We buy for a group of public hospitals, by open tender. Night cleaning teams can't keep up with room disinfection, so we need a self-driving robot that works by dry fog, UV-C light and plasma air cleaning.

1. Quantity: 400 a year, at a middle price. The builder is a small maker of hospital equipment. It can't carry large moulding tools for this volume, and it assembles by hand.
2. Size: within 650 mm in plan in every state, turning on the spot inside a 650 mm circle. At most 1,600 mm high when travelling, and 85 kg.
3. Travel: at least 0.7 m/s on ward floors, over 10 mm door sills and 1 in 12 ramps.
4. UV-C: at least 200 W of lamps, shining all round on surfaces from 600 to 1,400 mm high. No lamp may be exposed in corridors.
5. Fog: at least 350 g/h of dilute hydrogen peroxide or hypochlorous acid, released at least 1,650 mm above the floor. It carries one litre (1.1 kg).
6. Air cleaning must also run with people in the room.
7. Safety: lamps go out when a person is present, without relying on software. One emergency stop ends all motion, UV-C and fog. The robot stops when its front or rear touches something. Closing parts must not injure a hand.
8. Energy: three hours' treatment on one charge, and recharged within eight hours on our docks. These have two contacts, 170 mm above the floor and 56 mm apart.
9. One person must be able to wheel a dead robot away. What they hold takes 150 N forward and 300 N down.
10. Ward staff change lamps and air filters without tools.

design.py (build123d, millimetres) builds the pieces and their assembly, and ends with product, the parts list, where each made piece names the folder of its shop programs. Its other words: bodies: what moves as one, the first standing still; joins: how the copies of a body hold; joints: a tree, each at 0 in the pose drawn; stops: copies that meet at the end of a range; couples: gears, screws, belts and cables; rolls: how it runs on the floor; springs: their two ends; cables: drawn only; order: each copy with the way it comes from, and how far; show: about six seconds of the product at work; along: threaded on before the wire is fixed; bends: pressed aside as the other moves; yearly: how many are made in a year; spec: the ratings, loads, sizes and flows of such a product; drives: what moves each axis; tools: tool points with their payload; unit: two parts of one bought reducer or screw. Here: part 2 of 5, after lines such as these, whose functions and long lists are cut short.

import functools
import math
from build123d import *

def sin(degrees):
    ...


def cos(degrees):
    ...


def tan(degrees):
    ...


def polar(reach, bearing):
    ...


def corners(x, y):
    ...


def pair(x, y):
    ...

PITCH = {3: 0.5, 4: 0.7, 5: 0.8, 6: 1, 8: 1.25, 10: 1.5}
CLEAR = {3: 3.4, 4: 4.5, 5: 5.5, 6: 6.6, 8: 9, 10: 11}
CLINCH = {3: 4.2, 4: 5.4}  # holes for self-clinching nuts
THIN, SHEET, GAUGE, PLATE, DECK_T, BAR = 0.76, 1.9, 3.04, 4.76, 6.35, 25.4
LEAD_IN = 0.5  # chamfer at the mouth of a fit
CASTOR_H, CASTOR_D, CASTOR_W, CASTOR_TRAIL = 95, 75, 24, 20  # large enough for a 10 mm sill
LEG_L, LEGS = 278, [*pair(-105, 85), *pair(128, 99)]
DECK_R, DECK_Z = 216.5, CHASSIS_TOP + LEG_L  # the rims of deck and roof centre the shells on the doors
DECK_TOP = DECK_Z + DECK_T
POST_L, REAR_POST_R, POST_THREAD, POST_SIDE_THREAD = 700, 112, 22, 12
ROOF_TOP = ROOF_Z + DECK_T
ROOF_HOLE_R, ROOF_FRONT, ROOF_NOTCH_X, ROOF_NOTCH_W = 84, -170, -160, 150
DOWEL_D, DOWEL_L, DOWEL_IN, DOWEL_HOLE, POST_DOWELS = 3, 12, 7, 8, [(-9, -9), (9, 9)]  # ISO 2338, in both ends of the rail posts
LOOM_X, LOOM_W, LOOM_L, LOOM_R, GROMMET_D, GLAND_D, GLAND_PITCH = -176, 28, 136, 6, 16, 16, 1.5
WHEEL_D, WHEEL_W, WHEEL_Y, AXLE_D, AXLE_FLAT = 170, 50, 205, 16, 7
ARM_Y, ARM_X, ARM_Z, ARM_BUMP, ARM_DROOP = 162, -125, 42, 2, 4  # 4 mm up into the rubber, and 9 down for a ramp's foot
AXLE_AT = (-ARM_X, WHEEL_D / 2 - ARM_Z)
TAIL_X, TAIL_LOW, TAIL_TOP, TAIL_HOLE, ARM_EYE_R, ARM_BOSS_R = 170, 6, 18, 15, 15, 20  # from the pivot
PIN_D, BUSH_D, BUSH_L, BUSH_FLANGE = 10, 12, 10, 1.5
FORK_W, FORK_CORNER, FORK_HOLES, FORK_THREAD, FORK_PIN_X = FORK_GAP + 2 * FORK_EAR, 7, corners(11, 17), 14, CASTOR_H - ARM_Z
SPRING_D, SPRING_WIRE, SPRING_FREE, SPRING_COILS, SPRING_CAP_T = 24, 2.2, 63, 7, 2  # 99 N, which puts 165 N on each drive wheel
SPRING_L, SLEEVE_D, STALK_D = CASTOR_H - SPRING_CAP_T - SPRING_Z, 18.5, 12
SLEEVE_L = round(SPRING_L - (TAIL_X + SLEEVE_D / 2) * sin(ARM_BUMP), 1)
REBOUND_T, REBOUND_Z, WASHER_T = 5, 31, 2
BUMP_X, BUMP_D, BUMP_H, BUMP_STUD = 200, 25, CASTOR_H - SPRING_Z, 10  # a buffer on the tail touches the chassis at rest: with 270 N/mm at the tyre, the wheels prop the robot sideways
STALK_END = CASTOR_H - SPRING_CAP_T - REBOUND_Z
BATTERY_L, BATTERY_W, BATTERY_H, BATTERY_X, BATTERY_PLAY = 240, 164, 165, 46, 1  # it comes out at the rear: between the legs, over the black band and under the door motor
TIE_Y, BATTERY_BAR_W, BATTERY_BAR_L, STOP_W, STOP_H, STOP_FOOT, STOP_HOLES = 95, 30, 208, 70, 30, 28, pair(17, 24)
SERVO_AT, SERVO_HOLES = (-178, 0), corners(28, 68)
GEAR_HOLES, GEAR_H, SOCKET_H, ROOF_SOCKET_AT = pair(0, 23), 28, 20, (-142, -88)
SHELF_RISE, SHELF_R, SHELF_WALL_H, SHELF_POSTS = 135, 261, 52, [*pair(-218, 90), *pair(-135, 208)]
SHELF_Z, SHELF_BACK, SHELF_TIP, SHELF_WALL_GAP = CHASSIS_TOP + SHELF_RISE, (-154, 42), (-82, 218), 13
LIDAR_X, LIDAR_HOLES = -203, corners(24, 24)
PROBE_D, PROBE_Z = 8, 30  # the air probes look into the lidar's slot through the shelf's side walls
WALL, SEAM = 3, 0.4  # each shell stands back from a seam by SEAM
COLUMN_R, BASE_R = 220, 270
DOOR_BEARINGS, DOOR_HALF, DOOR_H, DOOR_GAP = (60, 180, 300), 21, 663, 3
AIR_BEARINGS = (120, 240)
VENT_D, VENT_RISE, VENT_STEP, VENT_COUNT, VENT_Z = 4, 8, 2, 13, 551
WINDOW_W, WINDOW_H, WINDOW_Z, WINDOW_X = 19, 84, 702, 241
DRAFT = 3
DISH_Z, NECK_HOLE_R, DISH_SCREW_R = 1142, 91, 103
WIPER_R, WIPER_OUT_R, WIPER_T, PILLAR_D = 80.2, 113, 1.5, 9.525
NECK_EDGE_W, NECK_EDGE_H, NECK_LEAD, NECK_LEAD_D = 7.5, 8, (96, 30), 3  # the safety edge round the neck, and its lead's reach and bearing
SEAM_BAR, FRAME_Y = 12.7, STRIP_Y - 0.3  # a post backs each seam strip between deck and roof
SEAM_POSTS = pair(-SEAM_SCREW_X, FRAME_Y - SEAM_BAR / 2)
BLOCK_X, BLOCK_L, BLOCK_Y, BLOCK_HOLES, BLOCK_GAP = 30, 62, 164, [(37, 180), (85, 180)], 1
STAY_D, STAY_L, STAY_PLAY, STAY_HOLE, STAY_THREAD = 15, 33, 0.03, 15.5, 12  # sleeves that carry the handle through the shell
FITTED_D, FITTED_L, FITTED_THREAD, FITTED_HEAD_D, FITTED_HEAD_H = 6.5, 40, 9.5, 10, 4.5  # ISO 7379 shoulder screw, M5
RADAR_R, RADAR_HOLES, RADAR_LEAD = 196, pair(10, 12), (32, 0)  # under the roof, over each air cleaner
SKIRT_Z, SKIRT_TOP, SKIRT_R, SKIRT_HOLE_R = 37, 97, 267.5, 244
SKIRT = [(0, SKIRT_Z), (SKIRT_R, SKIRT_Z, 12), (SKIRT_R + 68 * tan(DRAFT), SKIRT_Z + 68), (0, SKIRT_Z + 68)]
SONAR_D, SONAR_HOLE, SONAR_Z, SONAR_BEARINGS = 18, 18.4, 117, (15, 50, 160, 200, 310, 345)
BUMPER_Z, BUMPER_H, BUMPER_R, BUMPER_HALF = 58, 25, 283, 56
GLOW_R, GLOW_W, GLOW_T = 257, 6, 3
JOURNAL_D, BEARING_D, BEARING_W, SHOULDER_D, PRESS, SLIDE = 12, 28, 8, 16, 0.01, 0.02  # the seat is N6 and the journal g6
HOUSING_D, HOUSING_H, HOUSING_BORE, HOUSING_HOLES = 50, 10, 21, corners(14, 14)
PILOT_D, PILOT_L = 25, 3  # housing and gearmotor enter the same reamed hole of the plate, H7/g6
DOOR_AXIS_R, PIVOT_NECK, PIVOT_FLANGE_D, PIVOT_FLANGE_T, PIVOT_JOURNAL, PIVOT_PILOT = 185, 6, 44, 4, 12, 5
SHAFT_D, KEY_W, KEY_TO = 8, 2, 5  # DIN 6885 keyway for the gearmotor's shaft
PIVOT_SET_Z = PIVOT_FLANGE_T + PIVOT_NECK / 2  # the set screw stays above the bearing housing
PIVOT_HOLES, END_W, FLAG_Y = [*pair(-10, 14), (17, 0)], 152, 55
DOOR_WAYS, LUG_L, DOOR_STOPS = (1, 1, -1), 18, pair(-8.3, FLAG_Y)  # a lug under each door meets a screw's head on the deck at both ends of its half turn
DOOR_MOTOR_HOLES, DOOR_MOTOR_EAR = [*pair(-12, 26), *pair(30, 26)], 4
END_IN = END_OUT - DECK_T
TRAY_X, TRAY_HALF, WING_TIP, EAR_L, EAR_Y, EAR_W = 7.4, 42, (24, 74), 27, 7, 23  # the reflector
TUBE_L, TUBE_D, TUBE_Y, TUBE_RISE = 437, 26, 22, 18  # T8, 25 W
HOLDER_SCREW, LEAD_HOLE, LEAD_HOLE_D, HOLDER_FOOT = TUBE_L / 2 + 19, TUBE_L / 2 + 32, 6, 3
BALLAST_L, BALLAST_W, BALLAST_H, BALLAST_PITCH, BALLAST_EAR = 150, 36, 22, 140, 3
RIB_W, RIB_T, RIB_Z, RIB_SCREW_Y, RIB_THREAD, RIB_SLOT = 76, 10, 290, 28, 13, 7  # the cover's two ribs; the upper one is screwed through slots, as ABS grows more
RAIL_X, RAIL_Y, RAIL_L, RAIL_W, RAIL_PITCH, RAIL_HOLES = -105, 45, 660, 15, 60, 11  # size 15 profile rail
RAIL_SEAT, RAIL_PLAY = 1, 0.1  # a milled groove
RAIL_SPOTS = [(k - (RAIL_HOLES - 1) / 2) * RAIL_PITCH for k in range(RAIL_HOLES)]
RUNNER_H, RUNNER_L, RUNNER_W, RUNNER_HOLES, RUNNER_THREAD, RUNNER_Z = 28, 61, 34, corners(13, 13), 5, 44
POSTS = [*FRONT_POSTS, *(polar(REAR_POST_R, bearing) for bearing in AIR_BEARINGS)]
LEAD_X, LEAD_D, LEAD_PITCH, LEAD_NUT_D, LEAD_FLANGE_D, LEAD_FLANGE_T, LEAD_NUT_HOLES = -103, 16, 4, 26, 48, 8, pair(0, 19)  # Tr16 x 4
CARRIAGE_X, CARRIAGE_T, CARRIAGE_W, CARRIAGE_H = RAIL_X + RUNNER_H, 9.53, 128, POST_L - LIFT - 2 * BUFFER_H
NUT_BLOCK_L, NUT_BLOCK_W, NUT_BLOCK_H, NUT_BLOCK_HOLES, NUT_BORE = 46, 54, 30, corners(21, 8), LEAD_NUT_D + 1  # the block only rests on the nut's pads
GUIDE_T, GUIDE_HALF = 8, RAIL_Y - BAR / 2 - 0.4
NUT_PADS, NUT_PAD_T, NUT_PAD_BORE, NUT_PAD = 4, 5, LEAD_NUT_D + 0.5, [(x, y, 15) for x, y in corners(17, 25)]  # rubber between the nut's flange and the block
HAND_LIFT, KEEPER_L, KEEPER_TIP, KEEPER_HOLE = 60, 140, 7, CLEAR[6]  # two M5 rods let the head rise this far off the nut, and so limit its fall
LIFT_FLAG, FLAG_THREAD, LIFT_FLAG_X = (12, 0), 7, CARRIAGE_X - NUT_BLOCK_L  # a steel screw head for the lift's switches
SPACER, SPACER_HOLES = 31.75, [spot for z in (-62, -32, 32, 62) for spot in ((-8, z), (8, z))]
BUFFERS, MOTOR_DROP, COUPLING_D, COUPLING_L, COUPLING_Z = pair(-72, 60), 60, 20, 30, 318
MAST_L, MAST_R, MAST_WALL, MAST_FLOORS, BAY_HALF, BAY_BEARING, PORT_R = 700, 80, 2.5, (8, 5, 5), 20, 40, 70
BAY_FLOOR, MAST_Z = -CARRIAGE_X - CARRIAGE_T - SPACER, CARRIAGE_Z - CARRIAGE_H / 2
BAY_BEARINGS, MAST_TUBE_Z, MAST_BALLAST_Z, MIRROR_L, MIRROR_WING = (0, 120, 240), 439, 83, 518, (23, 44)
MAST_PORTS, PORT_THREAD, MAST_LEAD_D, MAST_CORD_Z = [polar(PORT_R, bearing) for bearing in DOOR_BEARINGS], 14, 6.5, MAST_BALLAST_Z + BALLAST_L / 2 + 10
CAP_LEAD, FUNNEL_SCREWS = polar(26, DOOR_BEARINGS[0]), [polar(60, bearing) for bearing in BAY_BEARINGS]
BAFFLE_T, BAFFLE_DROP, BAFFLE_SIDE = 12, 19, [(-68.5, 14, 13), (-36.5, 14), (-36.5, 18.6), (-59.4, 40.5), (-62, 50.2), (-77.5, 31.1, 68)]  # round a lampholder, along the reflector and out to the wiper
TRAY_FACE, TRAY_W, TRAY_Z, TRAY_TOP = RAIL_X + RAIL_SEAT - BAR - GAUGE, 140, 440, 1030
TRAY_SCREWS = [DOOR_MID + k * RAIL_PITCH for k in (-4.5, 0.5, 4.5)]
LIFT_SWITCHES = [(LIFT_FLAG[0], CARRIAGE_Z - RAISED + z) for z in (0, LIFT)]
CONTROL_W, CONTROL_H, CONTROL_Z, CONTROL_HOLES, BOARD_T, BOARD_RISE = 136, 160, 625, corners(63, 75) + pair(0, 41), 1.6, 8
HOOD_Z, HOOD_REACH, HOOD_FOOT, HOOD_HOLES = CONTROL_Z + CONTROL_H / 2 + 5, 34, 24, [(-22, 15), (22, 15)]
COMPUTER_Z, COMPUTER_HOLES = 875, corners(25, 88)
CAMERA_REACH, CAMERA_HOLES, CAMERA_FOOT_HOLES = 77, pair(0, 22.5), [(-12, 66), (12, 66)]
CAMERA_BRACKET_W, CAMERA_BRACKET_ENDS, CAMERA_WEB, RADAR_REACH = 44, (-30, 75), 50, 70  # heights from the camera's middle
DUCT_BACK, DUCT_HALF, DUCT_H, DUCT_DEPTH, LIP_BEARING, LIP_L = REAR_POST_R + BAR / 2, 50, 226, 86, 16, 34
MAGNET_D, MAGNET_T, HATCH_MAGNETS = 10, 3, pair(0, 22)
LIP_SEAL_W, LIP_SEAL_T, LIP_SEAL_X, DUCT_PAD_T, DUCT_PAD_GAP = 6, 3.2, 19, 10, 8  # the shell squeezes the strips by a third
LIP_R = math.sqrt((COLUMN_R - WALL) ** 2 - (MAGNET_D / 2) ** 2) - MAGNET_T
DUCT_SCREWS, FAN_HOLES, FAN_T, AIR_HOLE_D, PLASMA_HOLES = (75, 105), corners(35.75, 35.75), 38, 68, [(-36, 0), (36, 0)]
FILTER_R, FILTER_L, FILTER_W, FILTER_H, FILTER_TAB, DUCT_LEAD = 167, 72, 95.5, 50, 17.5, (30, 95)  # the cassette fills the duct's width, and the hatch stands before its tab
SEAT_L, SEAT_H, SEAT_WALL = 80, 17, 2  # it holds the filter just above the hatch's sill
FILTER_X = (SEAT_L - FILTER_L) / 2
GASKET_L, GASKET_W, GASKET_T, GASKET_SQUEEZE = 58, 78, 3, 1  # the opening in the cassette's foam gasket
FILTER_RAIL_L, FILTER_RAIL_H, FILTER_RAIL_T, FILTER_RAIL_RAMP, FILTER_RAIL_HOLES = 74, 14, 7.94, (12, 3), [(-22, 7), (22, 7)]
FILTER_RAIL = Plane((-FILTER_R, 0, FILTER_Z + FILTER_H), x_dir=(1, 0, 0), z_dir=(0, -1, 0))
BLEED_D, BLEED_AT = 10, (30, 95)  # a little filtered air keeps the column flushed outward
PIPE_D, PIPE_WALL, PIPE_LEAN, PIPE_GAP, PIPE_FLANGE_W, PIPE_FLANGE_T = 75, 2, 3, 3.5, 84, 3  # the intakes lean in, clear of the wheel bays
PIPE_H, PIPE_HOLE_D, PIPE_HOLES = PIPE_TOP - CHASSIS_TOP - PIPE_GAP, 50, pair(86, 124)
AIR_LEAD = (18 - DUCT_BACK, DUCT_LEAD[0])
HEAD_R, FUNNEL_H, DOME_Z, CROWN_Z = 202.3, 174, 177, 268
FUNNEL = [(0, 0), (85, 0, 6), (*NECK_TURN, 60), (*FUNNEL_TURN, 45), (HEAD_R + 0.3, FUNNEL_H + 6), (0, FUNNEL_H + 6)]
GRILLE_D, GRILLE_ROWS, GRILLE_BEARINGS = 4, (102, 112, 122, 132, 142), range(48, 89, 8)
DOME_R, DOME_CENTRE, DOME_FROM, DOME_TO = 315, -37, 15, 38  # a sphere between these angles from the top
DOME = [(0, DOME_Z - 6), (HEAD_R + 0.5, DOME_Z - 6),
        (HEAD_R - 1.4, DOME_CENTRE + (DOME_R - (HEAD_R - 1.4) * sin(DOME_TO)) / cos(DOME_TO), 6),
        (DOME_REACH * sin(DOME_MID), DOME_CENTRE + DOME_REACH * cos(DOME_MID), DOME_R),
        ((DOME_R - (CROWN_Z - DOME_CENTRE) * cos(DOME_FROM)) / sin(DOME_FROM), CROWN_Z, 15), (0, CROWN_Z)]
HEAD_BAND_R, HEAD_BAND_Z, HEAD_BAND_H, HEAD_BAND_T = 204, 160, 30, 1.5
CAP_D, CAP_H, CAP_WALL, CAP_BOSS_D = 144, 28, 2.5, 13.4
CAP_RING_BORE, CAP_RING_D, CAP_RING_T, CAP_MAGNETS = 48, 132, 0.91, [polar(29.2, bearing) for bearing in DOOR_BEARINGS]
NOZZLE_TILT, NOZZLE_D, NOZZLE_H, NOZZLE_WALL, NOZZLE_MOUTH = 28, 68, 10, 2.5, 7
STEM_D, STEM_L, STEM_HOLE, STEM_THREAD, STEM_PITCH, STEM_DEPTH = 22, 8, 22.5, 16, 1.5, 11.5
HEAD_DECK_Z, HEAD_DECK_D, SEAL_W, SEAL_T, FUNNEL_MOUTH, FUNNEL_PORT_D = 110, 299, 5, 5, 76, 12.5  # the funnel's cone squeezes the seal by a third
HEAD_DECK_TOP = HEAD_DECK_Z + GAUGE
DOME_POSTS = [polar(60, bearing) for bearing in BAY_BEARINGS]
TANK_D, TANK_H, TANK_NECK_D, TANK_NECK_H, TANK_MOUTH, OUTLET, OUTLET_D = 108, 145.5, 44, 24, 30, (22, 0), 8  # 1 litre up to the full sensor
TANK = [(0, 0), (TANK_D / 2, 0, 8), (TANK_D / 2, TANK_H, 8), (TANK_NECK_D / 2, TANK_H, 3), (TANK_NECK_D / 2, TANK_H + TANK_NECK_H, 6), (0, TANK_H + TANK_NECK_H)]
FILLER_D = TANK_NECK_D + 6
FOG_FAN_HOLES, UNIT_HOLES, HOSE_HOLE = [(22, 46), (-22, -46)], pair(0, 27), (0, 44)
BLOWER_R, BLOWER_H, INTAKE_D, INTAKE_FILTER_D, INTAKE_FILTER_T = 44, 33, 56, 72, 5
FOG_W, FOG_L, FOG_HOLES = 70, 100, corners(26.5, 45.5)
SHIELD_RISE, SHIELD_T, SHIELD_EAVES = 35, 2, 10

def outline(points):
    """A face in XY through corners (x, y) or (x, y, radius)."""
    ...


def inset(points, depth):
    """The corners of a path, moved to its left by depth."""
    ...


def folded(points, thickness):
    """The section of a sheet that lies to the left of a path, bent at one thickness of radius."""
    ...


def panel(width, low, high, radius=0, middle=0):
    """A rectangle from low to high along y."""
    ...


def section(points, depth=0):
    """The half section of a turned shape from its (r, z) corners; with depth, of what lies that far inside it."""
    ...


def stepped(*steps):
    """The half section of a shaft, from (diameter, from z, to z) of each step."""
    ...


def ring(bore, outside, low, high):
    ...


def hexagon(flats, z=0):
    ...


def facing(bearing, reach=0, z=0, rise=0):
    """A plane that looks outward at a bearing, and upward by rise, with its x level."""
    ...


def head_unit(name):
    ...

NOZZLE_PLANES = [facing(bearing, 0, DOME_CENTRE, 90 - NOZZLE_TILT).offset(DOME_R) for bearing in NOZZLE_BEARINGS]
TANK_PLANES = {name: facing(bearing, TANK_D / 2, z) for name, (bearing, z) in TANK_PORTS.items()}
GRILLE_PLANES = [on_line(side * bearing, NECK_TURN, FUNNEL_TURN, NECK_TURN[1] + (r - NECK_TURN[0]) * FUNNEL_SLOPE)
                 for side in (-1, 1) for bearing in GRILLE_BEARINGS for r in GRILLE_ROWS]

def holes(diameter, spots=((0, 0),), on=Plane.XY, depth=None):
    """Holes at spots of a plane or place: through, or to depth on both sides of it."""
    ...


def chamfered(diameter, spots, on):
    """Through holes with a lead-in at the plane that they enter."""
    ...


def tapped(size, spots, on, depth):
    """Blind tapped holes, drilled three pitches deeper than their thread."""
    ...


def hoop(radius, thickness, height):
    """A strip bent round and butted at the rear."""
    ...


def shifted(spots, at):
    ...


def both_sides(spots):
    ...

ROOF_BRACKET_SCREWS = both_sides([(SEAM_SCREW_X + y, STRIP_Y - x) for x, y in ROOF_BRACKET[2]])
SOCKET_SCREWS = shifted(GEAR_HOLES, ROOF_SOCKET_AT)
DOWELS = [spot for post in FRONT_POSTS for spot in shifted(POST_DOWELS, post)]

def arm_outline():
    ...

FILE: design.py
def make_swing_arm():
    """Drawn flat, with its pivot along z."""
    tail, boss = (Plane((0, y, 0), x_dir=(1, 0, 0), z_dir=(0, 1, 0)) for y in (TAIL_TOP, AXLE_AT[1] + ARM_BOSS_R))
    with BuildPart() as arm:
        extrude(arm_outline(), BAR / 2, both=True)
        for way in (-1, 1):
            for diameter, (x, y) in ((BUSH_D, (0, 0)), (AXLE_D, AXLE_AT)):
                chamfered(diameter, [(0, 0)], Plane((x, y, way * BAR / 2), z_dir=(0, 0, way)))
        holes(TAIL_HOLE, [(TAIL_X, 0)], tail)
        holes(6, [(BUMP_X, 0)], tail)
        holes(6, [(AXLE_AT[0], 0)], boss, ARM_BOSS_R)
    return arm.part


PIN_L, PIN_PLAY, CLIP_D, CLIP_T = FORK_W + 4, 0.04, 8, 1  # DIN 6799 clip


def pin_profile():
    r, groove = (PIN_D - PIN_PLAY) / 2, FORK_W + 0.1
    return [(7, -2.5), (7, 0), (r, 0), (r, groove), (CLIP_D / 2, groove), (CLIP_D / 2, groove + CLIP_T + 0.1), (r, groove + CLIP_T + 0.1), (r, PIN_L - 0.6), (r - 0.6, PIN_L)]


def make_pivot_pin():
    with BuildPart() as pin:
        revolve(section([(0, -2.5), *pin_profile(), (0, PIN_L)]), Axis.Z)
    return pin.part


def make_spring():
    with BuildPart() as spring:
        revolve(ring(SPRING_D - 2 * SPRING_WIRE, SPRING_D, 0, SPRING_L), Axis.Z)
    return spring.part


def spring_cap_profile():
    flange, sleeve, stalk = SPRING_D / 2 + 0.5, SLEEVE_D / 2, STALK_D / 2
    return [(flange, -SPRING_CAP_T), (flange, 0), (sleeve, 0), (sleeve, SLEEVE_L), (stalk, SLEEVE_L), (stalk, STALK_END - LEAD_IN), (stalk - LEAD_IN, STALK_END)]


def make_spring_cap():
    """Bolted under the chassis. Its sleeve guides the spring and backs up the bump buffer; its stalk passes the arm's tail and carries the rebound pad."""
    with BuildPart() as cap:
        revolve(section([(0, -SPRING_CAP_T), *spring_cap_profile(), (0, STALK_END)]), Axis.Z)
        holes(CLEAR[8])
    return cap.part


def make_rebound_pad():
    with BuildPart() as pad:
        revolve(ring(STALK_D - 0.4, SPRING_D, 0, REBOUND_T), Axis.Z)
    return pad.part


def make_battery_stop():
    with BuildPart() as stop:
        extrude(Plane.XZ * folded([(0, STOP_H), (0, 0), (STOP_FOOT, 0)], GAUGE), STOP_W / 2, both=True)
        holes(CLEAR[5], STOP_HOLES)
    return stop.part


def make_battery_bar():
    with BuildPart() as bar:
        extrude(panel(BATTERY_BAR_W, -BATTERY_BAR_L / 2, BATTERY_BAR_L / 2, 8), PLATE)
        holes(CLEAR[6], pair(0, TIE_Y))
    return bar.part


def probe_seat(side):
    """The back of a side wall of the shelf, looking into the slot."""
    (x0, y0), (x1, y1) = SHELF_BACK, SHELF_TIP
    return Plane(((x0 + x1) / 2, side * (y0 + y1) / 2, PROBE_Z), x_dir=(0, 0, 1), z_dir=(y0 - y1, side * (x1 - x0), 0)).offset(-2 * SHEET)


def make_lidar_shelf():
    """The floor of the lidar's slot, with three walls that screen off the base."""
    (x0, y0), (x1, y1) = SHELF_BACK, SHELF_TIP
    back = [(x1, -y1), (x0, -y0), (x0, y0), (x1, y1)]
    with BuildPart() as shelf:
        extrude(outline([(x1, -300), *back, (x1, 300), (-300, 300), (-300, -300)]), SHEET)
        Cylinder(SHELF_R, 20, mode=Mode.INTERSECT)
        for a, b in zip(back, back[1:]):
            along = Vector(*b) - Vector(*a)
            root = Plane((Vector(*a) + Vector(*b)) / 2, x_dir=along.cross(Vector(0, 0, 1)), z_dir=-along)
            extrude(root * folded([(-5, 0), (2 * SHEET, 0), (2 * SHEET, SHELF_WALL_H)], SHEET), along.length / 2 - SHELF_WALL_GAP, both=True)
        holes(CLEAR[5], SHELF_POSTS)
        holes(CLEAR[3], shifted(LIDAR_HOLES, (LIDAR_X, 0)))
        holes(16, [(LIDAR_X, 0)])
        with Locations(probe_seat(-1), probe_seat(1)):
            Hole(PROBE_D / 2, 2 * SHEET)
    return shelf.part


# ---------------------------------------------------------------- frame
def pillar(diameter, length, size, depth):
    with BuildPart() as bar:
        revolve(stepped((diameter, 0, length)), Axis.Z)
        chamfer(bar.edges().filter_by(GeomType.CIRCLE), 0.3)
        for z in (0, length):
            tapped(size, [(0, 0)], Plane.XY.offset(z), depth)
    return bar.part


PILLARS = {"leg": (BAR, LEG_L, 8, POST_THREAD),
           "shoulder": (PILLAR_D, DISH_Z - WALL - ROOF_TOP, 4, 12),
           "dome": (PILLAR_D, CROWN_Z - WALL - HEAD_DECK_TOP, 4, 12)}  # diameter, length, thread and its depth


def make_leg():
    return pillar(*PILLARS["leg"])


def make_shoulder_pillar():
    return pillar(*PILLARS["shoulder"])


def make_dome_pillar():
    return pillar(*PILLARS["dome"])


HOUSING_PLACES = [*(Rot(0, 0, bearing) * Pos(-DOOR_AXIS_R, 0) for bearing in DOOR_BEARINGS), Pos(LEAD_X, 0)]
AIR_PLACES = [Rot(0, 0, bearing) * Pos(-FILTER_R, 0) for bearing in AIR_BEARINGS]
RADAR_PLACES = [Rot(0, 0, bearing) * Pos(-RADAR_R, 0) for bearing in AIR_BEARINGS]


def loom_slot(depth=0):
    return panel(LOOM_W - 2 * depth, depth - LOOM_L / 2, LOOM_L / 2 - depth, LOOM_R - depth, LOOM_X)


def deck_plate(lift_screw):
    """What the deck and the roof share: holes for the posts and their dowels, the four bearings and the lift's buffers."""
    with BuildPart() as plate:
        with BuildSketch():
            Circle(DECK_R)
        extrude(amount=DECK_T)
        holes(CLEAR[8], POSTS)
        holes(CLEAR[5], SEAM_POSTS)
        holes(DOWEL_D, DOWELS)
        holes(5, BUFFERS)
        for place, screw_hole in zip(HOUSING_PLACES, (4, 4, 4, lift_screw)):
            for face in (Pos(0, 0, DECK_T), Rot(180, 0, 0)):
                chamfered(PILOT_D, [(0, 0)], place * face)
            holes(screw_hole, HOUSING_HOLES, place)
    return plate.part


def make_deck():
    with BuildPart() as deck:
        add(deck_plate(CLEAR[4]))
        holes(CLEAR[8], LEGS)
        extrude(loom_slot(), DECK_T, mode=Mode.SUBTRACT)
        holes(GLAND_D)  # M16 x 1.5 for the head cord's gland
        for place in HOUSING_PLACES[:3]:
            holes(4, DOOR_MOTOR_HOLES, place)
            holes(5, DOOR_STOPS, place)
        for place, bearing in zip(AIR_PLACES, AIR_BEARINGS):
            holes(AIR_HOLE_D, on=place)
            holes(4, FAN_HOLES, place)
            holes(GROMMET_D, [AIR_LEAD], Rot(0, 0, bearing))
    return deck.part


def make_roof():
    with BuildPart() as roof:
        add(deck_plate(4))
        extrude(outline([(ROOF_FRONT, -FRAME_Y), (300, -FRAME_Y), (300, FRAME_Y), (ROOF_FRONT, FRAME_Y)]), DECK_T, mode=Mode.INTERSECT)
        holes(2 * ROOF_HOLE_R)
        extrude(panel(200, -ROOF_NOTCH_W / 2, ROOF_NOTCH_W / 2, 10, ROOF_NOTCH_X - 100), DECK_T, mode=Mode.SUBTRACT)
        holes(CLEAR[4], [polar(DISH_SCREW_R, bearing) for bearing in DOOR_BEARINGS])
        holes(5, ROOF_BRACKET_SCREWS + both_sides(BLOCK_HOLES))
        holes(4, SOCKET_SCREWS)
        for place in RADAR_PLACES:
            holes(4, RADAR_HOLES, place)
            holes(GROMMET_D, [RADAR_LEAD], place)
        for place in HOUSING_PLACES[:3]:
            holes(8, pair(0, FLAG_Y), place)  # M8 x 1 for the door switches
    return roof.part


def post_bar(side=BAR, size=8, depth=POST_THREAD):
    with BuildPart() as post:
        Box(side, side, POST_L, align=(Align.CENTER, Align.CENTER, Align.MIN))
        for z in (0, POST_L):
            tapped(size, [(0, 0)], Plane.XY.offset(z), depth)
    return post.part


def make_rail_post():
    """The rail lies in a milled groove, and two dowels at each end place and square the post."""
    with BuildPart() as post:
        add(post_bar())
        extrude(facing(180, BAR / 2 - RAIL_SEAT) * panel(RAIL_W + RAIL_PLAY, 0, POST_L), RAIL_SEAT, mode=Mode.SUBTRACT)
        for z in (0, POST_L):
            holes(DOWEL_D, POST_DOWELS, Plane.XY.offset(z), DOWEL_HOLE)
        tapped(4, [(0, z) for z in RAIL_SPOTS], facing(180, BAR / 2 - RAIL_SEAT, POST_L / 2), POST_SIDE_THREAD)
        tapped(5, [(0, z - DECK_TOP) for z in TRAY_SCREWS], facing(0, BAR / 2), POST_SIDE_THREAD)
    return post.part


def make_rear_post():
    with BuildPart() as post:
        add(post_bar())
        tapped(5, [(0, z) for z in DUCT_SCREWS], facing(0, BAR / 2), POST_SIDE_THREAD)
    return post.part


def make_seam_post():
    return post_bar(SEAM_BAR, 5, POST_SIDE_THREAD)


def housing_profile():
    """Round the outside from the pilot's end, and back through the seat; the flange bears on z = 0."""
    pilot, r, seat, bore, floor = (PILOT_D - SLIDE) / 2, HOUSING_D / 2, (BEARING_D - PRESS) / 2, HOUSING_BORE / 2, HOUSING_H - BEARING_W
    return [(pilot - LEAD_IN, -PILOT_L), (pilot, LEAD_IN - PILOT_L), (pilot, 0), (r, 0), (r, HOUSING_H - LEAD_IN), (r - LEAD_IN, HOUSING_H),
            (seat + LEAD_IN, HOUSING_H), (seat, HOUSING_H - LEAD_IN), (seat, floor), (bore, floor), (bore, -PILOT_L)]


def make_bearing_housing():
    with BuildPart() as housing:
        revolve(section(housing_profile()), Axis.Z)
        holes(CLEAR[4], HOUSING_HOLES)
    return housing.part


# ---------------------------------------------------------------- lamp doors
def pivot_profile():
    """From the end of the pilot to the end of the journal; the flange bears on z = 0."""
    pilot, r, seat = JOURNAL_D / 2, (JOURNAL_D - SLIDE) / 2, PIVOT_FLANGE_T + PIVOT_NECK
    return [(pilot - 0.4, -PIVOT_PILOT), (pilot, 0.4 - PIVOT_PILOT), (pilot, 0), (PIVOT_FLANGE_D / 2, 0), (PIVOT_FLANGE_D / 2, PIVOT_FLANGE_T), (SHOULDER_D / 2, PIVOT_FLANGE_T),
            (SHOULDER_D / 2, seat), (r, seat), (r, seat + PIVOT_JOURNAL - 2), (r - LEAD_IN, seat + PIVOT_JOURNAL)]


def make_door_pivot():
    """Below it takes the gearmotor's keyed shaft and its set screw, above a liner with the lamp lead."""
    profile = pivot_profile()
    with BuildPart() as pivot:
        revolve(section([(0, profile[0][1]), *profile, (0, profile[-1][1])]), Axis.Z)
        chamfered(SHAFT_D, [(0, 0)], Plane.XY.offset(profile[-1][1]))
        extrude(panel(KEY_TO, -KEY_W / 2, KEY_W / 2, middle=KEY_TO / 2), 30, both=True, mode=Mode.SUBTRACT)
        holes(4, PIVOT_HOLES)
        holes(3, on=facing(0, SHOULDER_D / 2, PIVOT_SET_Z), depth=SHOULDER_D / 2)
    return pivot.part


def make_door_end():
    with BuildPart() as end:
        with BuildSketch() as lens:
            Rectangle(100, END_W)
            for x in (-DOOR_AXIS_R, DOOR_AXIS_R):
                with Locations((x, 0)):
                    Circle(COLUMN_R - WALL, mode=Mode.INTERSECT)
            fillet(lens.vertices(), 3)
        extrude(amount=DECK_T)
        holes(JOURNAL_D + 0.3)
        holes(CLEAR[4], PIVOT_HOLES)
        holes(4, pair(0, FLAG_Y))
    return end.part


def make_door_reflector():
    (x, y), back = WING_TIP, TRAY_X - SHEET
    with BuildPart() as reflector:
        extrude(folded([(x, -y), (TRAY_X, -TRAY_HALF), (TRAY_X, TRAY_HALF), (x, y)], SHEET), END_IN - 2 * SHEET, both=True)
        ears = Plane.XZ * folded([(TRAY_X - EAR_L, -END_IN), (TRAY_X, -END_IN), (TRAY_X, END_IN), (TRAY_X - EAR_L, END_IN)], SHEET)
        for side in (-1, 1):
            extrude(Pos(0, side * (EAR_Y + EAR_W / 2)) * ears, EAR_W / 2, both=True)
        holes(CLEAR[4], PIVOT_HOLES[:2], depth=POST_L)
        holes(CLINCH[3], corners(TUBE_Y, HOLDER_SCREW) + pair(0, BALLAST_PITCH / 2), Plane.YZ.offset(back), 2 * SHEET)
        holes(LEAD_HOLE_D, corners(TUBE_Y, LEAD_HOLE), Plane.YZ.offset(back), 2 * SHEET)
        for y in (-RIB_SCREW_Y, RIB_SCREW_Y):
            holes(CLEAR[4], [(y, -RIB_Z)], Plane.YZ.offset(back), 2 * SHEET)
            extrude(Plane.YZ.offset(back) * panel(CLEAR[4], RIB_Z - RIB_SLOT / 2, RIB_Z + RIB_SLOT / 2, 2, y), SHEET, mode=Mode.SUBTRACT)
    return reflector.part


def make_cover_rib():
    """Bonded inside the cover and screwed to the reflector from the lamps' side, so that the cover comes off; the lamp lead passes its notch."""
    back = TRAY_X - SHEET
    with BuildPart() as rib:
        with BuildSketch():
            add(panel(50, -RIB_W / 2, RIB_W / 2, middle=back - 25))
            with Locations((DOOR_AXIS_R, 0)):
                Circle(COLUMN_R - WALL, mode=Mode.INTERSECT)
            add(panel(28, -9, 9, 5, back), mode=Mode.SUBTRACT)
        extrude(amount=RIB_T)
        tapped(4, [(y, RIB_T / 2) for y in (-RIB_SCREW_Y, RIB_SCREW_Y)], Plane.YZ.offset(back), RIB_THREAD)
    return rib.part


# ---------------------------------------------------------------- lift and mast
RUNNER_SPOTS = corners(RAIL_Y, RUNNER_Z)
RUNNER_SCREWS = [spot for runner in RUNNER_SPOTS for spot in shifted(RUNNER_HOLES, runner)]

def make_carriage():
    with BuildPart() as plate:
        extrude(panel(CARRIAGE_W + 4, -CARRIAGE_H / 2, CARRIAGE_H / 2, 2), CARRIAGE_T)
        holes(CLEAR[4], RUNNER_SCREWS + SPACER_HOLES)
        holes(CLEAR[5], NUT_BLOCK_HOLES)
    return plate.part


def nut_block_outline():
    back = CARRIAGE_X - LEAD_X
    return outline([(back, -NUT_BLOCK_W / 2), (back, NUT_BLOCK_W / 2), (back - NUT_BLOCK_L, NUT_BLOCK_W / 2, 8), (back - NUT_BLOCK_L, -NUT_BLOCK_W / 2, 8)])


def make_nut_block():
    """The nut pushes it up; the head sinks by its own weight, 110 N at most, and can be lifted by hand as far as the keeper rods' nuts."""
    with BuildPart() as block:
        extrude(nut_block_outline(), NUT_BLOCK_H / 2, both=True)
        chamfered(NUT_BORE, [(0, 0)], Plane((0, 0, -NUT_BLOCK_H / 2), z_dir=(0, 0, -1)))
        holes(KEEPER_HOLE, LEAD_NUT_HOLES)
        tapped(5, NUT_BLOCK_HOLES, Plane.YZ.offset(CARRIAGE_X - LEAD_X), POST_SIDE_THREAD)
        tapped(4, [LIFT_FLAG], facing(0, LEAD_X - LIFT_FLAG_X), FLAG_THREAD)
    return block.part


def make_nut_pad():
    """A stack of these lies on the nut's flange, and catches the head if it is let fall."""
    with BuildPart() as pad:
        extrude(outline(NUT_PAD), NUT_PAD_T)
        holes(NUT_PAD_BORE)
        holes(CLEAR[5], LEAD_NUT_HOLES)
    return pad.part


def make_nut_guide():
    """Screwed under the nut's flange; it slides between the rail posts and keeps the nut from turning."""
    side = [(14, 26, 3), (-2, 26, 2), (-2, GUIDE_HALF, 2), (-21, GUIDE_HALF, 2)]
    with BuildPart() as guide:
        extrude(outline(side + [(x, -y, radius) for x, y, radius in side[::-1]]), GUIDE_T)
        holes(LEAD_D + 2)
        holes(CLEAR[5], LEAD_NUT_HOLES)
    return guide.part


def make_mast_spacer():
    with BuildPart() as spacer:
        Box(SPACER, SPACER, CARRIAGE_H)
        holes(CLEAR[4], SPACER_HOLES, Plane.YZ)
    return spacer.part


@functools.cache
def mast_section():
    """Three lamp bays round a hollow core, with a screw port behind each land."""
    lip = polar(MAST_R, BAY_BEARING)
    far = (2 * lip[0] + BAY_FLOOR, 2 * lip[1] + BAY_HALF)
    flank = [(far[0], far[1]), (-BAY_FLOOR, -BAY_HALF), (-BAY_FLOOR, BAY_HALF), (far[0], -far[1])]
    with BuildSketch() as core:
        Circle(MAST_R - MAST_WALL)
        for bearing, floor in zip(BAY_BEARINGS, MAST_FLOORS):
            add(Rot(0, 0, bearing) * outline(inset(flank, -MAST_WALL)), mode=Mode.SUBTRACT)
            add(Rot(0, 0, bearing) * panel(20, -BAY_HALF + 3, BAY_HALF - 3, 2, floor - BAY_FLOOR - 10), mode=Mode.SUBTRACT)
        for bearing in DOOR_BEARINGS:
            add(Rot(0, 0, bearing) * panel(30, -5.5, 5.5, 5, -PORT_R - 9.5), mode=Mode.SUBTRACT)
    with BuildSketch() as mast:
        Circle(MAST_R)
        for bearing in BAY_BEARINGS:
            add(Rot(0, 0, bearing) * outline(flank), mode=Mode.SUBTRACT)
        fillet(mast.vertices(), 1)
        add(core.sketch, mode=Mode.SUBTRACT)
        with Locations(*MAST_PORTS):
            Circle((6 - PITCH[6]) / 2, mode=Mode.SUBTRACT)
    return mast.sketch


def make_mast():
    through = max(MAST_FLOORS) + 1
    with BuildPart() as mast:
        extrude(mast_section(), MAST_L)
        holes(6, MAST_PORTS, Plane.XY.offset(MAST_L), PORT_THREAD)
        for bearing in BAY_BEARINGS:
            floor = facing(bearing, BAY_FLOOR, MAST_TUBE_Z)
            holes(3, pair(0, HOLDER_SCREW), floor, through)
            holes(MAST_LEAD_D, pair(0, LEAD_HOLE), floor, through)
        holes(4, SPACER_HOLES, facing(0, BAY_FLOOR, CARRIAGE_H / 2), through)
        holes(3, pair(0, BALLAST_PITCH / 2), facing(BAY_BEARINGS[1], BAY_FLOOR, MAST_BALLAST_Z), through)
        holes(GROMMET_D, on=facing(BAY_BEARINGS[1], BAY_FLOOR, MAST_CORD_Z), depth=through)
    return mast.part


def make_mast_reflector():
    x, y = MIRROR_WING
    with BuildPart() as reflector:
        extrude(folded([(-x, -y + 3), (0, 1 - BAY_HALF), (0, BAY_HALF - 1), (-x, y - 3)], THIN), MIRROR_L / 2, both=True)
        holes(CLEAR[3], pair(0, HOLDER_SCREW), Plane.YZ)
        holes(LEAD_HOLE_D, pair(0, LEAD_HOLE), Plane.YZ)
    return reflector.part


BAFFLE = [*BAFFLE_SIDE, *((x, -y, *radius) for x, y, *radius in BAFFLE_SIDE[::-1])]


def make_bay_baffle():
    """Silicone foam, bonded round a lower lampholder: it shuts the lamp bay against the fog."""
    with BuildPart() as baffle:
        extrude(outline(BAFFLE), BAFFLE_T)
    return baffle.part


def make_mast_cap():
    """Carries the head, and shields its neck from the tubes below."""
    with BuildPart() as cap:
        revolve(ring(GLAND_D, 2 * MAST_R, 0, DECK_T), Axis.Z)  # M16 x 1.5 for the cord's gland
        holes(CLEAR[6], MAST_PORTS)
        holes(4, FUNNEL_SCREWS)
        holes(GROMMET_D, [CAP_LEAD])
    return cap.part


# ---------------------------------------------------------------- electronics and air cleaners
TRAY_NUTS = shifted(COMPUTER_HOLES, (0, COMPUTER_Z)) + shifted(CAMERA_FOOT_HOLES, (0, WINDOW_Z)) + shifted(HOOD_HOLES, (0, HOOD_Z))
RADAR_SEAT = Plane((0, CAMERA_WEB + SHEET, RADAR_REACH), x_dir=(0, 0, -1), z_dir=(0, -1, 0))


def make_tray():
    with BuildPart() as tray:
        extrude(panel(TRAY_W, TRAY_Z, TRAY_TOP, 6), GAUGE)
        holes(CLEAR[5], [(y, z) for z in TRAY_SCREWS for y in (-RAIL_Y, RAIL_Y)])
        holes(8, LIFT_SWITCHES)  # M8 x 1
        holes(CLINCH[4], TRAY_NUTS)
        holes(3, shifted(CONTROL_HOLES, (0, CONTROL_Z)))
    return tray.part


def make_camera_bracket():
    """A Z: its foot lies on z = 0, the front radar stands on its web, and the camera hangs CAMERA_REACH before the foot."""
    low, high = CAMERA_BRACKET_ENDS
    with BuildPart() as bracket:
        extrude(Plane.YZ * folded([(low, CAMERA_REACH - SHEET), (CAMERA_WEB, CAMERA_REACH - SHEET), (CAMERA_WEB, 0), (high, 0)], SHEET), CAMERA_BRACKET_W / 2, both=True)
        holes(CLEAR[4], CAMERA_FOOT_HOLES, depth=2 * SHEET)
        holes(CLEAR[3], CAMERA_HOLES, Plane.XY.offset(CAMERA_REACH), 2 * SHEET)
        holes(CLINCH[4], RADAR_HOLES, RADAR_SEAT, 2 * SHEET)
    return bracket.part


def make_board_hood():
    """A roof that sheds drips and lint past the control board; its foot lies on z = 0."""
    with BuildPart() as hood:
        extrude(Plane.YZ * folded([(0, HOOD_REACH), (0, 0), (HOOD_FOOT, 0)], SHEET), TRAY_W / 2, both=True)
        holes(CLEAR[4], HOOD_HOLES)
    return hood.part


def make_control_board():
    with BuildPart() as board:
        extrude(panel(CONTROL_W, -CONTROL_H / 2, CONTROL_H / 2), BOARD_T)
        holes(3.2, CONTROL_HOLES)
    return board.part


def make_duct():
    """The fan under the deck draws by its pipe from beneath the robot, and blows up through the filter, past the plasma cell and out of the shell's vents; the lips hold the hatch's magnets and a foam seal each."""
    inside = DUCT_HALF - SHEET
    bend = (-(LIP_R - inside * sin(LIP_BEARING)) / cos(LIP_BEARING), inside)
    tip = (bend[0] + LIP_L * sin(LIP_BEARING), inside + LIP_L * cos(LIP_BEARING))
    side = [tip, bend, (-DUCT_BACK - SHEET, inside)]
    back, vent = facing(0, DUCT_BACK), (0, VENT_Z - DECK_TOP)
    with BuildPart() as duct:
        extrude(folded(side + [(x, -y) for x, y in side[::-1]], SHEET), DUCT_H)
        lid = [(-DUCT_BACK, DUCT_H - 5), (-DUCT_BACK, DUCT_H + DUCT_PAD_GAP + SHEET), (-DUCT_BACK - DUCT_DEPTH, DUCT_H + DUCT_PAD_GAP + SHEET)]
        extrude(Plane.XZ * folded(lid, SHEET), inside - 2 * SHEET, both=True)
        holes(CLEAR[5], [(0, z) for z in DUCT_SCREWS], back, 2 * SHEET)
        holes(CLINCH[4], shifted(PLASMA_HOLES, vent), back, 2 * SHEET)
        holes(GROMMET_D, [(-DUCT_LEAD[0], DUCT_LEAD[1])], back, 2 * SHEET)
        holes(BLEED_D, [BLEED_AT], back, 2 * SHEET)
        holes(CLEAR[4], FILTER_RAIL_HOLES, FILTER_RAIL)
    return duct.part


DUCT_PAD_SIDE = [(-126.4, 53), (-170, 53, 10), (-188, 84, 3), (-201, 84)]
DUCT_PAD = [*DUCT_PAD_SIDE, (-236, 0, COLUMN_R - 5), *((x, -y, *radius) for x, y, *radius in DUCT_PAD_SIDE[::-1])]


def make_duct_pad():
    """Closed-cell foam that shuts the duct's top: the lid presses it on the walls, and its curved edge stands 1 into the shell."""
    with BuildPart() as pad:
        extrude(outline(DUCT_PAD), DUCT_PAD_T)
    return pad.part


def seat_body(depth=0):
    with BuildPart() as body:
        extrude(panel(SEAT_L - 2 * depth, depth - FILTER_W / 2, FILTER_W / 2 - depth, 3.5 - depth), SEAT_H - depth, taper=1)
        fillet(body.faces().sort_by(Axis.Z)[-1].edges(), 3 - depth)
    return body.part


def make_filter_seat():
    """Bonded on the deck; the filter slides over it, and its bars keep fingers from the fan."""
    with BuildPart() as seat:
        add(seat_body())
        add(seat_body(SEAT_WALL), mode=Mode.SUBTRACT)
        with BuildSketch(Plane.XY.offset(SEAT_H)):
            with Locations((FILTER_X, 0)), GridLocations(0, 11.5, 1, 7):
                SlotOverall(GASKET_L - 2, 8)
        extrude(amount=-SEAT_WALL, mode=Mode.SUBTRACT)
    return seat.part


def make_filter_rail():
    """One on each wall of the duct: its ramp leads the cassette in, and it holds it down on its gasket against the fan."""
    half, (ramp, rise) = FILTER_RAIL_L / 2, FILTER_RAIL_RAMP
    with BuildPart() as rail:
        extrude(outline([(-half, rise, 1), (ramp - half, 0, 10), (half, 0, 1), (half, FILTER_RAIL_H, 1), (-half, FILTER_RAIL_H, 1)]), FILTER_RAIL_T)
        holes(4, FILTER_RAIL_HOLES)
    return rail.part


PIPE_L = PIPE_H / cos(PIPE_LEAN)


def make_intake_pipe():
    """Leads the room's air from a hole in the chassis to the fan, past the battery and the power gear; z = 0 is its top."""
    with BuildPart() as pipe:
        revolve(ring(PIPE_D - 2 * PIPE_WALL, PIPE_D, -PIPE_L - 10, 10), Axis.Z)
        extrude(Rot(-PIPE_LEAN, 0, 0) * panel(2 * PIPE_D, -PIPE_D, PIPE_D), -PIPE_H, mode=Mode.INTERSECT)
    return pipe.part


def make_intake_flange():
    with BuildPart() as flange:
        extrude(panel(PIPE_FLANGE_W, -PIPE_FLANGE_W / 2, PIPE_FLANGE_W / 2, 6), PIPE_FLANGE_T)
        holes(PIPE_D - 2 * PIPE_WALL)
        holes(CLEAR[4], FAN_HOLES)
    return flange.part


# ---------------------------------------------------------------- head
def make_funnel():
    with BuildPart() as funnel:
        revolve(section(FUNNEL), Axis.Z)
        revolve(section(FUNNEL, WALL), Axis.Z, mode=Mode.SUBTRACT)
        split(bisect_by=Plane.XY.offset(FUNNEL_H), keep=Keep.BOTTOM)
        holes(FUNNEL_MOUTH)
        holes(FUNNEL_PORT_D, MAST_PORTS)
        holes(CLEAR[4], FUNNEL_SCREWS)
        with Locations(*GRILLE_PLANES):
            Hole(GRILLE_D / 2, 2 * WALL)
    return funnel.part


def make_dome():
    with BuildPart() as dome:
        revolve(section(DOME), Axis.Z)
        revolve(section(DOME, WALL), Axis.Z, mode=Mode.SUBTRACT)
        split(bisect_by=Plane.XY.offset(DOME_Z))
        holes(FILLER_D, on=Plane.XY.offset(CROWN_Z))
        holes(CLEAR[4], DOME_POSTS, Plane.XY.offset(CROWN_Z))
        with Locations(*NOZZLE_PLANES):
            Hole(STEM_HOLE / 2, 2 * WALL)
    return dome.part


def make_head_band():
    return hoop(HEAD_BAND_R, HEAD_BAND_T, HEAD_BAND_H)


CAP = [(0, -5), (CAP_D / 2 + 0.2, -5), (CAP_D / 2 - 1, CAP_H - 1.5, 5), (20, CAP_H, 300), (0, CAP_H)]


def make_cap():
    """Covers the filler; its three sockets centre it on the tank's neck, and their magnets hold on the ring however it is turned."""
    with BuildPart() as cap:
        revolve(section(CAP), Axis.Z)
        revolve(section(CAP, CAP_WALL), Axis.Z, mode=Mode.SUBTRACT)
        split(bisect_by=Plane.XY)
        for x, y in CAP_MAGNETS:
            bore, wall, top = MAGNET_D / 2 + 0.1, CAP_BOSS_D / 2, CAP_H - CAP_WALL
            socket = section([(bore, CAP_RING_T), (wall - 0.3, CAP_RING_T), (wall, top), (bore - 0.25, top)])
            revolve(Pos(x, y) * socket, Axis((x, y, 0), (0, 0, 1)))
    return cap.part


def make_cap_ring():
    """Magnetic stainless steel, under the dome's screws."""
    with BuildPart() as disc:
        revolve(ring(CAP_RING_BORE, CAP_RING_D, 0, CAP_RING_T), Axis.Z)
        holes(CLEAR[4], DOME_POSTS)
    return disc.part


NOZZLE_RIM_Z = math.sqrt(DOME_R ** 2 - (NOZZLE_D / 2 - NOZZLE_WALL) ** 2) - DOME_R
NOZZLE_OUT = [(NOZZLE_D / 2, NOZZLE_RIM_Z), (NOZZLE_D / 2 - 1.5, NOZZLE_H, 3.5), (14, NOZZLE_H, 20), (NOZZLE_MOUTH / 2 + 0.2, NOZZLE_H - 1.5)]
NOZZLE_IN = [(NOZZLE_MOUTH / 2, NOZZLE_H - 1.5 - NOZZLE_WALL), ((STEM_THREAD - STEM_PITCH) / 2 - 0.15, NOZZLE_H - 1.5 - NOZZLE_WALL), ((STEM_THREAD - STEM_PITCH) / 2, -STEM_L),
             (STEM_D / 2 - 0.2, -STEM_L), (STEM_D / 2, NOZZLE_H - NOZZLE_WALL - 0.3, 0.5), (14, NOZZLE_H - NOZZLE_WALL),
             (NOZZLE_D / 2 - 1.3 - NOZZLE_WALL, NOZZLE_H - NOZZLE_WALL, 1.5), (NOZZLE_D / 2 - NOZZLE_WALL, NOZZLE_RIM_Z)]


def make_nozzle():
    """A round pad on the dome; the atomiser screws into its stem from inside."""
    with BuildPart() as nozzle:
        revolve(section(NOZZLE_OUT + NOZZLE_IN), Axis.Z)
        holes(STEM_THREAD, on=Plane.XY.offset(-STEM_L), depth=STEM_DEPTH)
    return nozzle.part


def make_head_deck():
    """Parts the intake below from the plenum that feeds the nozzles."""
    with BuildPart() as deck:
        with BuildSketch():
            Circle(HEAD_DECK_D / 2)
        extrude(amount=GAUGE)
        holes(CLEAR[6], MAST_PORTS)
        holes(CLEAR[4], DOME_POSTS)
        holes(16, [OUTLET])
        for name, diameter in (("fan", INTAKE_D), ("speaker", 40), ("leads", GROMMET_D)):
            holes(diameter, on=head_unit(name))
        holes(GROMMET_D, [HOSE_HOLE], head_unit("pump"))
        holes(CLINCH[4], FOG_FAN_HOLES, head_unit("fan"))
        for name in ("speaker", "pump", "manifold"):
            holes(3, UNIT_HOLES, head_unit(name))
        holes(3, FOG_HOLES, head_unit("board"))
    return deck.part


def make_tank():
    with BuildPart() as tank:
        revolve(section(TANK), Axis.Z)
        revolve(section(TANK, WALL), Axis.Z, mode=Mode.SUBTRACT)
        holes(TANK_MOUTH, on=Plane.XY.offset(TANK_H + TANK_NECK_H), depth=2 * WALL)
        holes(OUTLET_D, [OUTLET], depth=2 * WALL)
        with Locations(*TANK_PLANES.values()):
            Hole(OUTLET_D / 2, 2 * WALL)
    return tank.part


TANK_PAD_D, TANK_PAD_T = 150, 9.5  # squeezed to 6.5


def make_tank_pad():
    """Foam between the tank and the dome: it holds the tank down and keeps spills out of the head."""
    with BuildPart() as pad:
        revolve(ring(TANK_NECK_D - 2, TANK_PAD_D, 0, TANK_PAD_T), Axis.Z)
        holes(PILLAR_D - 0.5, DOME_POSTS)
    return pad.part


def make_fog_board():
    with BuildPart() as board:
        extrude(panel(FOG_W, -FOG_L / 2, FOG_L / 2), BOARD_T)
        holes(3.2, FOG_HOLES)
    return board.part


def make_board_shield():
    """A roof that sheds drips from nozzles and hoses past the fog board."""
    with BuildPart() as shield:
        extrude(panel(FOG_W + SHIELD_EAVES, -FOG_L / 2 - SHIELD_EAVES, FOG_L / 2 + SHIELD_EAVES, 6, -SHIELD_EAVES / 2), SHIELD_T)
        holes(CLEAR[3], FOG_HOLES)
    return shield.part


# ---------------------------------------------------------------- standard parts
NUTS = {5: (8, 4.7), 6: (10, 5.2), 8: (13, 4), 10: (16, 8.4), 16: (24, 8)}  # across flats and height; M8 and M16 are thin
KEYS = {3: 2.5, 4: 3, 5: 4, 6: 5, 8: 6, 10: 8}
SPACER_FLATS = {3: 5.5, 4: 7, 5: 8, 6: 10}
SPACERS = {"Skirt spacer": (5, CASTOR_H - SKIRT_Z - WALL, 6), "Shelf spacer": (5, SHELF_RISE, 6), "Motor spacer": (4, MOTOR_DROP, 6), "Door lug": (4, LUG_L, 6),
           "Board spacer": (3, BOARD_RISE, 4), "Shield spacer": (3, SHIELD_RISE, 6), "Head spacer": (6, HEAD_DECK_Z, 16)}  # thread, length and stud


def shaft(*steps):
    with BuildPart() as part:
        revolve(stepped(*steps), Axis.Z)
    return part.part


def collar(bore, outside, low, high):
    with BuildPart() as part:
        revolve(ring(bore, outside, low, high), Axis.Z)
    return part.part


@functools.cache
def screw(name):
    """A socket screw by its standard's name, such as ISO4762 M4x16."""
    kind, (size, length) = name.split()[0], map(int, name.split(" M")[1].split("x"))
    r, top, key = size / 2, 0, KEYS.get(size - 1, 2)
    if kind == "ISO4762":
        head, top, key = {3: 5.5, 4: 7, 5: 8.5, 6: 10, 8: 13, 10: 16}[size] / 2, size, KEYS[size]
        crown = [(r, 0), (head, 0), (head, 0.9 * top), (0.9 * head, top)]
    elif kind == "ISO7380":
        head, top = {3: 5.7, 4: 7.6, 5: 9.5, 6: 10.5}[size] / 2, 0.55 * size
        crown = [(r, 0), (head, 0), (head, 0.15 * top), (0.75 * head, 0.72 * top), (0.45 * head, top)]
    elif kind == "ISO10642":
        crown = [(r, -0.62 * size), (1.12 * size, 0)]
    else:
        crown, key = [(r, 0)], size / 2
    with BuildPart() as part:
        revolve(section([(0, -length), (r - 0.3, -length), (r, 0.3 - length), *crown, (0, top)]), Axis.Z)
        extrude(hexagon(key, top), -0.4 * size, mode=Mode.SUBTRACT)
    return part.part


def make_handle_screw():
    with BuildPart() as part:
        revolve(stepped((5, -FITTED_L - FITTED_THREAD, -FITTED_L), (FITTED_D - STAY_PLAY, -FITTED_L, 0), (FITTED_HEAD_D, 0, FITTED_HEAD_H)), Axis.Z)
        chamfer([part.faces().sort_by(Axis.Z)[k].edge() for k in (0, -1)], 0.3)
        extrude(hexagon(3, FITTED_HEAD_H), -2.4, mode=Mode.SUBTRACT)
    return part.part


def nut(size, insert=0, height=None):
    """A hexagon nut; insert is the height of a lock nut's nylon collar."""
    flats, height = NUTS[size][0], height or NUTS[size][1]
    with BuildPart() as part:
        extrude(hexagon(flats), height)
        if insert:
            revolve(stepped((flats - 1, height, height + insert)), Axis.Z)
        holes(size)
    return part.part


def clinch_nut(size, body, height):
    with BuildPart() as part:
        revolve(stepped((CLINCH[size], -0.9, 0), (body, 0, height)), Axis.Z)
        holes(size)
    return part.part


def make_gland():
    with BuildPart() as gland:
        revolve(section([(0, -8), (GLAND_D / 2, -8), (GLAND_D / 2, 0), (7.6, 0), (7.6, 5.5), (10.6, 5.5), (10.6, 19), (7.6, 25), (0, 25)]), Axis.Z)
        extrude(hexagon(19), 3.5)
        holes(6.1)
    return gland.part


def spacer(name):
    """A hexagon spacer with a stud below and a thread in its top."""
    size, length, stud = SPACERS[name]
    with BuildPart() as part:
        extrude(hexagon(SPACER_FLATS[size]), length)
        revolve(stepped((size, -stud, 0)), Axis.Z)
        holes(size, on=Plane.XY.offset(length), depth=min(length - 2, 14))
    return part.part


def make_clip():
    with BuildPart() as clip:
        revolve(ring(CLIP_D, 2 * CLIP_D, 0, CLIP_T), Axis.Z)
        extrude(outline([(0, -3.3), (3, -3.3), (9, -4.5), (9, 4.5), (3, 3.3), (0, 3.3)]), CLIP_T, mode=Mode.SUBTRACT)
    return clip.part


def make_bush():
    with BuildPart() as bush:
        revolve(stepped((BUSH_D + 0.04, -BUSH_L, 0), (18, 0, BUSH_FLANGE)), Axis.Z)
        chamfer(bush.faces().sort_by(Axis.Z)[0].edges(), 0.3)
        chamfered(PIN_D, [(0, 0)], Plane.XY.offset(BUSH_FLANGE))
    return bush.part


# ---------------------------------------------------------------- bought units
def make_castor_stem():
    return shaft((10, -14, -8), (44, -8, 0), (10, 0, 18))


def make_castor_fork():
    """From the chassis' underside; the wheel trails to +x."""
    axle = (CASTOR_TRAIL, CASTOR_D / 2 - CASTOR_H)
    with BuildPart() as fork:
        extrude(Plane.XZ * outline([(-15, -12), (axle[0] - 6, axle[1] - 11, 6), (axle[0] + 10, axle[1] - 6, 6), (15, -12)]), CASTOR_W / 2 + 3, both=True)
        extrude(Plane.YZ * panel(CASTOR_W + 1, -CASTOR_H, -16), 50, both=True, mode=Mode.SUBTRACT)
        revolve(stepped((44, -16, -8)), Axis.Z)
        holes(10.1, depth=14.1)
        with Locations(Plane.XZ * Pos(*axle)):
            Cylinder(3, CASTOR_W + 8)
    return fork.part


def make_castor_wheel():
    r, half = CASTOR_D / 2, CASTOR_W / 2
    with BuildPart() as wheel:
        revolve(section([(3.05, -half), (r, -half, 9), (r, half, 9), (3.05, half)]), Axis.Z)
    return wheel.part


HUB_D, AXLE_SEAT = 132, ARM_Y + BAR / 2 - WHEEL_Y
AXLE_THREAD, AXLE_END = AXLE_SEAT - BAR, AXLE_SEAT - BAR - 11


def make_hub_stator():
    """Windings, gearing, brake and encoder on a hollow axle, which the lead and the brake's release cable pass; z points outboard from the tyre's middle."""
    with BuildPart() as stator:
        revolve(stepped((AXLE_D, AXLE_END, AXLE_THREAD), (AXLE_D - 0.04, AXLE_THREAD, AXLE_SEAT), (24, AXLE_SEAT, -18), (111, -18, 18)), Axis.Z)
        extrude(Pos(0, 0, AXLE_THREAD) * panel(4, -10, 10, middle=AXLE_FLAT + 2), BAR - 4, mode=Mode.SUBTRACT)
        chamfer(stator.faces().sort_by(Axis.Z)[0].edges(), 1)
        holes(10.5, on=Plane.XY.offset(AXLE_END), depth=30)
    return stator.part


def make_hub_rotor():
    half = WHEEL_W / 2 - 1
    with BuildPart() as rotor:
        revolve(section([(0, -half), (HUB_D / 2, -half), (HUB_D / 2, half), (50, half), (44, half + 2), (0, half + 2)]), Axis.Z)
        revolve(stepped((24.1, -half, -18.1), (112, -18.1, 18.1)), Axis.Z, mode=Mode.SUBTRACT)
        holes(7, [polar(58, 60 * k) for k in range(6)], Plane.XY.offset(half), 2)
    return rotor.part


def make_tyre():
    half, r = WHEEL_W / 2, WHEEL_D / 2
    with BuildPart() as tyre:
        revolve(section([(HUB_D / 2, -half), (r, -half, 10), (r, half, 10), (HUB_D / 2, half)]), Axis.Z)
    return tyre.part


BATTERY_POLES = pair(100, 50)


def make_battery():
    with BuildPart() as battery:
        extrude(panel(BATTERY_L, -BATTERY_W / 2, BATTERY_W / 2, 8), BATTERY_H)
        chamfer(battery.faces().sort_by(Axis.Z)[-1].edges(), 3)
        with Locations(*((x, y, BATTERY_H + 5) for x, y in BATTERY_POLES)):
            Cylinder(9, 10)
    return battery.part


def flanged_box(width, length, height, spots, hole, ear=3, radius=2):
    """A unit's case on z = 0, with ears that reach out along y to its screw holes."""
    reach = max(y for _, y in spots) + 5
    with BuildPart() as case:
        extrude(panel(width, -length / 2, length / 2, radius), height)
        extrude(panel(min(width, 2 * max(x for x, _ in spots) + 14), -reach, reach, 2), ear)
        holes(hole, spots)
    return case.part


def make_servo_drive():
    with BuildPart() as drive:
        add(flanged_box(70, 124, 26, SERVO_HOLES, CLEAR[4]))
        with Locations((-6, 0, 30)), GridLocations(8, 0, 7, 1):
            Box(2, 120, 8)
        with Locations((29, 0, 32)):
            Box(10, 110, 12)  # plug-in terminals
    return drive.part


def make_contactor():
    with BuildPart() as contactor:
        add(flanged_box(36, 36, 54, GEAR_HOLES, CLEAR[4], radius=17))
        with Locations((-9, 0, 59), (9, 0, 59)):
            Cylinder(3, 10)
    return contactor.part


def fuse_case():
    return flanged_box(26, 36, GEAR_H, GEAR_HOLES, CLEAR[4])


def make_loom_socket():
    """A keyed socket with the plug of a cover's loom in it."""
    with BuildPart() as socket:
        add(flanged_box(18, 36, SOCKET_H - 8, GEAR_HOLES, CLEAR[4]))
        extrude(panel(14, -16, 16, 2), SOCKET_H)
    return socket.part


def make_radar():
    """Hangs by its foot at z = 0, and looks along -x through the shell."""
    with BuildPart() as radar:
        extrude(panel(12, -20, 20, 2, -6), -40)
        extrude(panel(28, -20, 20, 2, 2), -3)
        holes(CLEAR[4], RADAR_HOLES)
    return radar.part


def make_release_body():
    with BuildPart() as body:
        add(panel_device([(14.5, 3), (0, 3)], 40))
        holes(8.1, on=Plane.XY.offset(3), depth=12)
    return body.part


def make_release_lever():
    with BuildPart() as lever:
        revolve(stepped((8, -9, 3.2), (20, 3.2, 6)), Axis.Z)
        extrude(Pos(0, 0, 6) * panel(7, -18, 18, 3), 9)
    return lever.part

def make_neck_edge():
    """A pressure-sensitive ring on the rim of the neck's opening; it is also the upstand that keeps spills out."""
    inner, outer = NECK_HOLE_R, NECK_HOLE_R + NECK_EDGE_W
    with BuildPart() as edge:
        revolve(section([(inner, 0), (outer, 0), (outer, NECK_EDGE_H, 3), (inner, NECK_EDGE_H, 3)]), Axis.Z)
    return edge.part


def make_glow_strip():
    """Bonded round the skirt's lower corner."""
    with BuildPart() as strip:
        revolve(ring(2 * GLOW_R, 2 * (GLOW_R + GLOW_W), SKIRT_Z - GLOW_T, SKIRT_Z + GLOW_W), Axis.Z)
        revolve(section(SKIRT), Axis.Z, mode=Mode.SUBTRACT)
    return strip.part


def make_duct_seal():
    with BuildPart() as seal:
        extrude(panel(LIP_SEAL_W, 0, DUCT_H), LIP_SEAL_T)
    return seal.part


def make_lidar():
    with BuildPart() as lidar:
        extrude(panel(60, -30, 30, 8), 15)
        revolve(section([(0, 15), (28, 15), (26, 39), (29, 39), (29, 46, 3), (0, 46)]), Axis.Z)
        holes(3, LIDAR_HOLES, depth=8)
    return lidar.part


def make_sonar():
    return shaft((SONAR_D, -15, 0), (21, 0, 1.2))


def make_bumper():
    """A pressure-sensitive rubber edge, bonded to the skirt."""
    low, high = ((SKIRT_R + (z - SKIRT_Z) * tan(DRAFT), z) for z in (BUMPER_Z, BUMPER_Z + BUMPER_H))
    with BuildPart() as bumper:
        revolve(Rot(0, 0, 180 - BUMPER_HALF) * section([low, (BUMPER_R, low[1], 7), (BUMPER_R, high[1], 7), high]), Axis.Z, 2 * BUMPER_HALF)
    return bumper.part
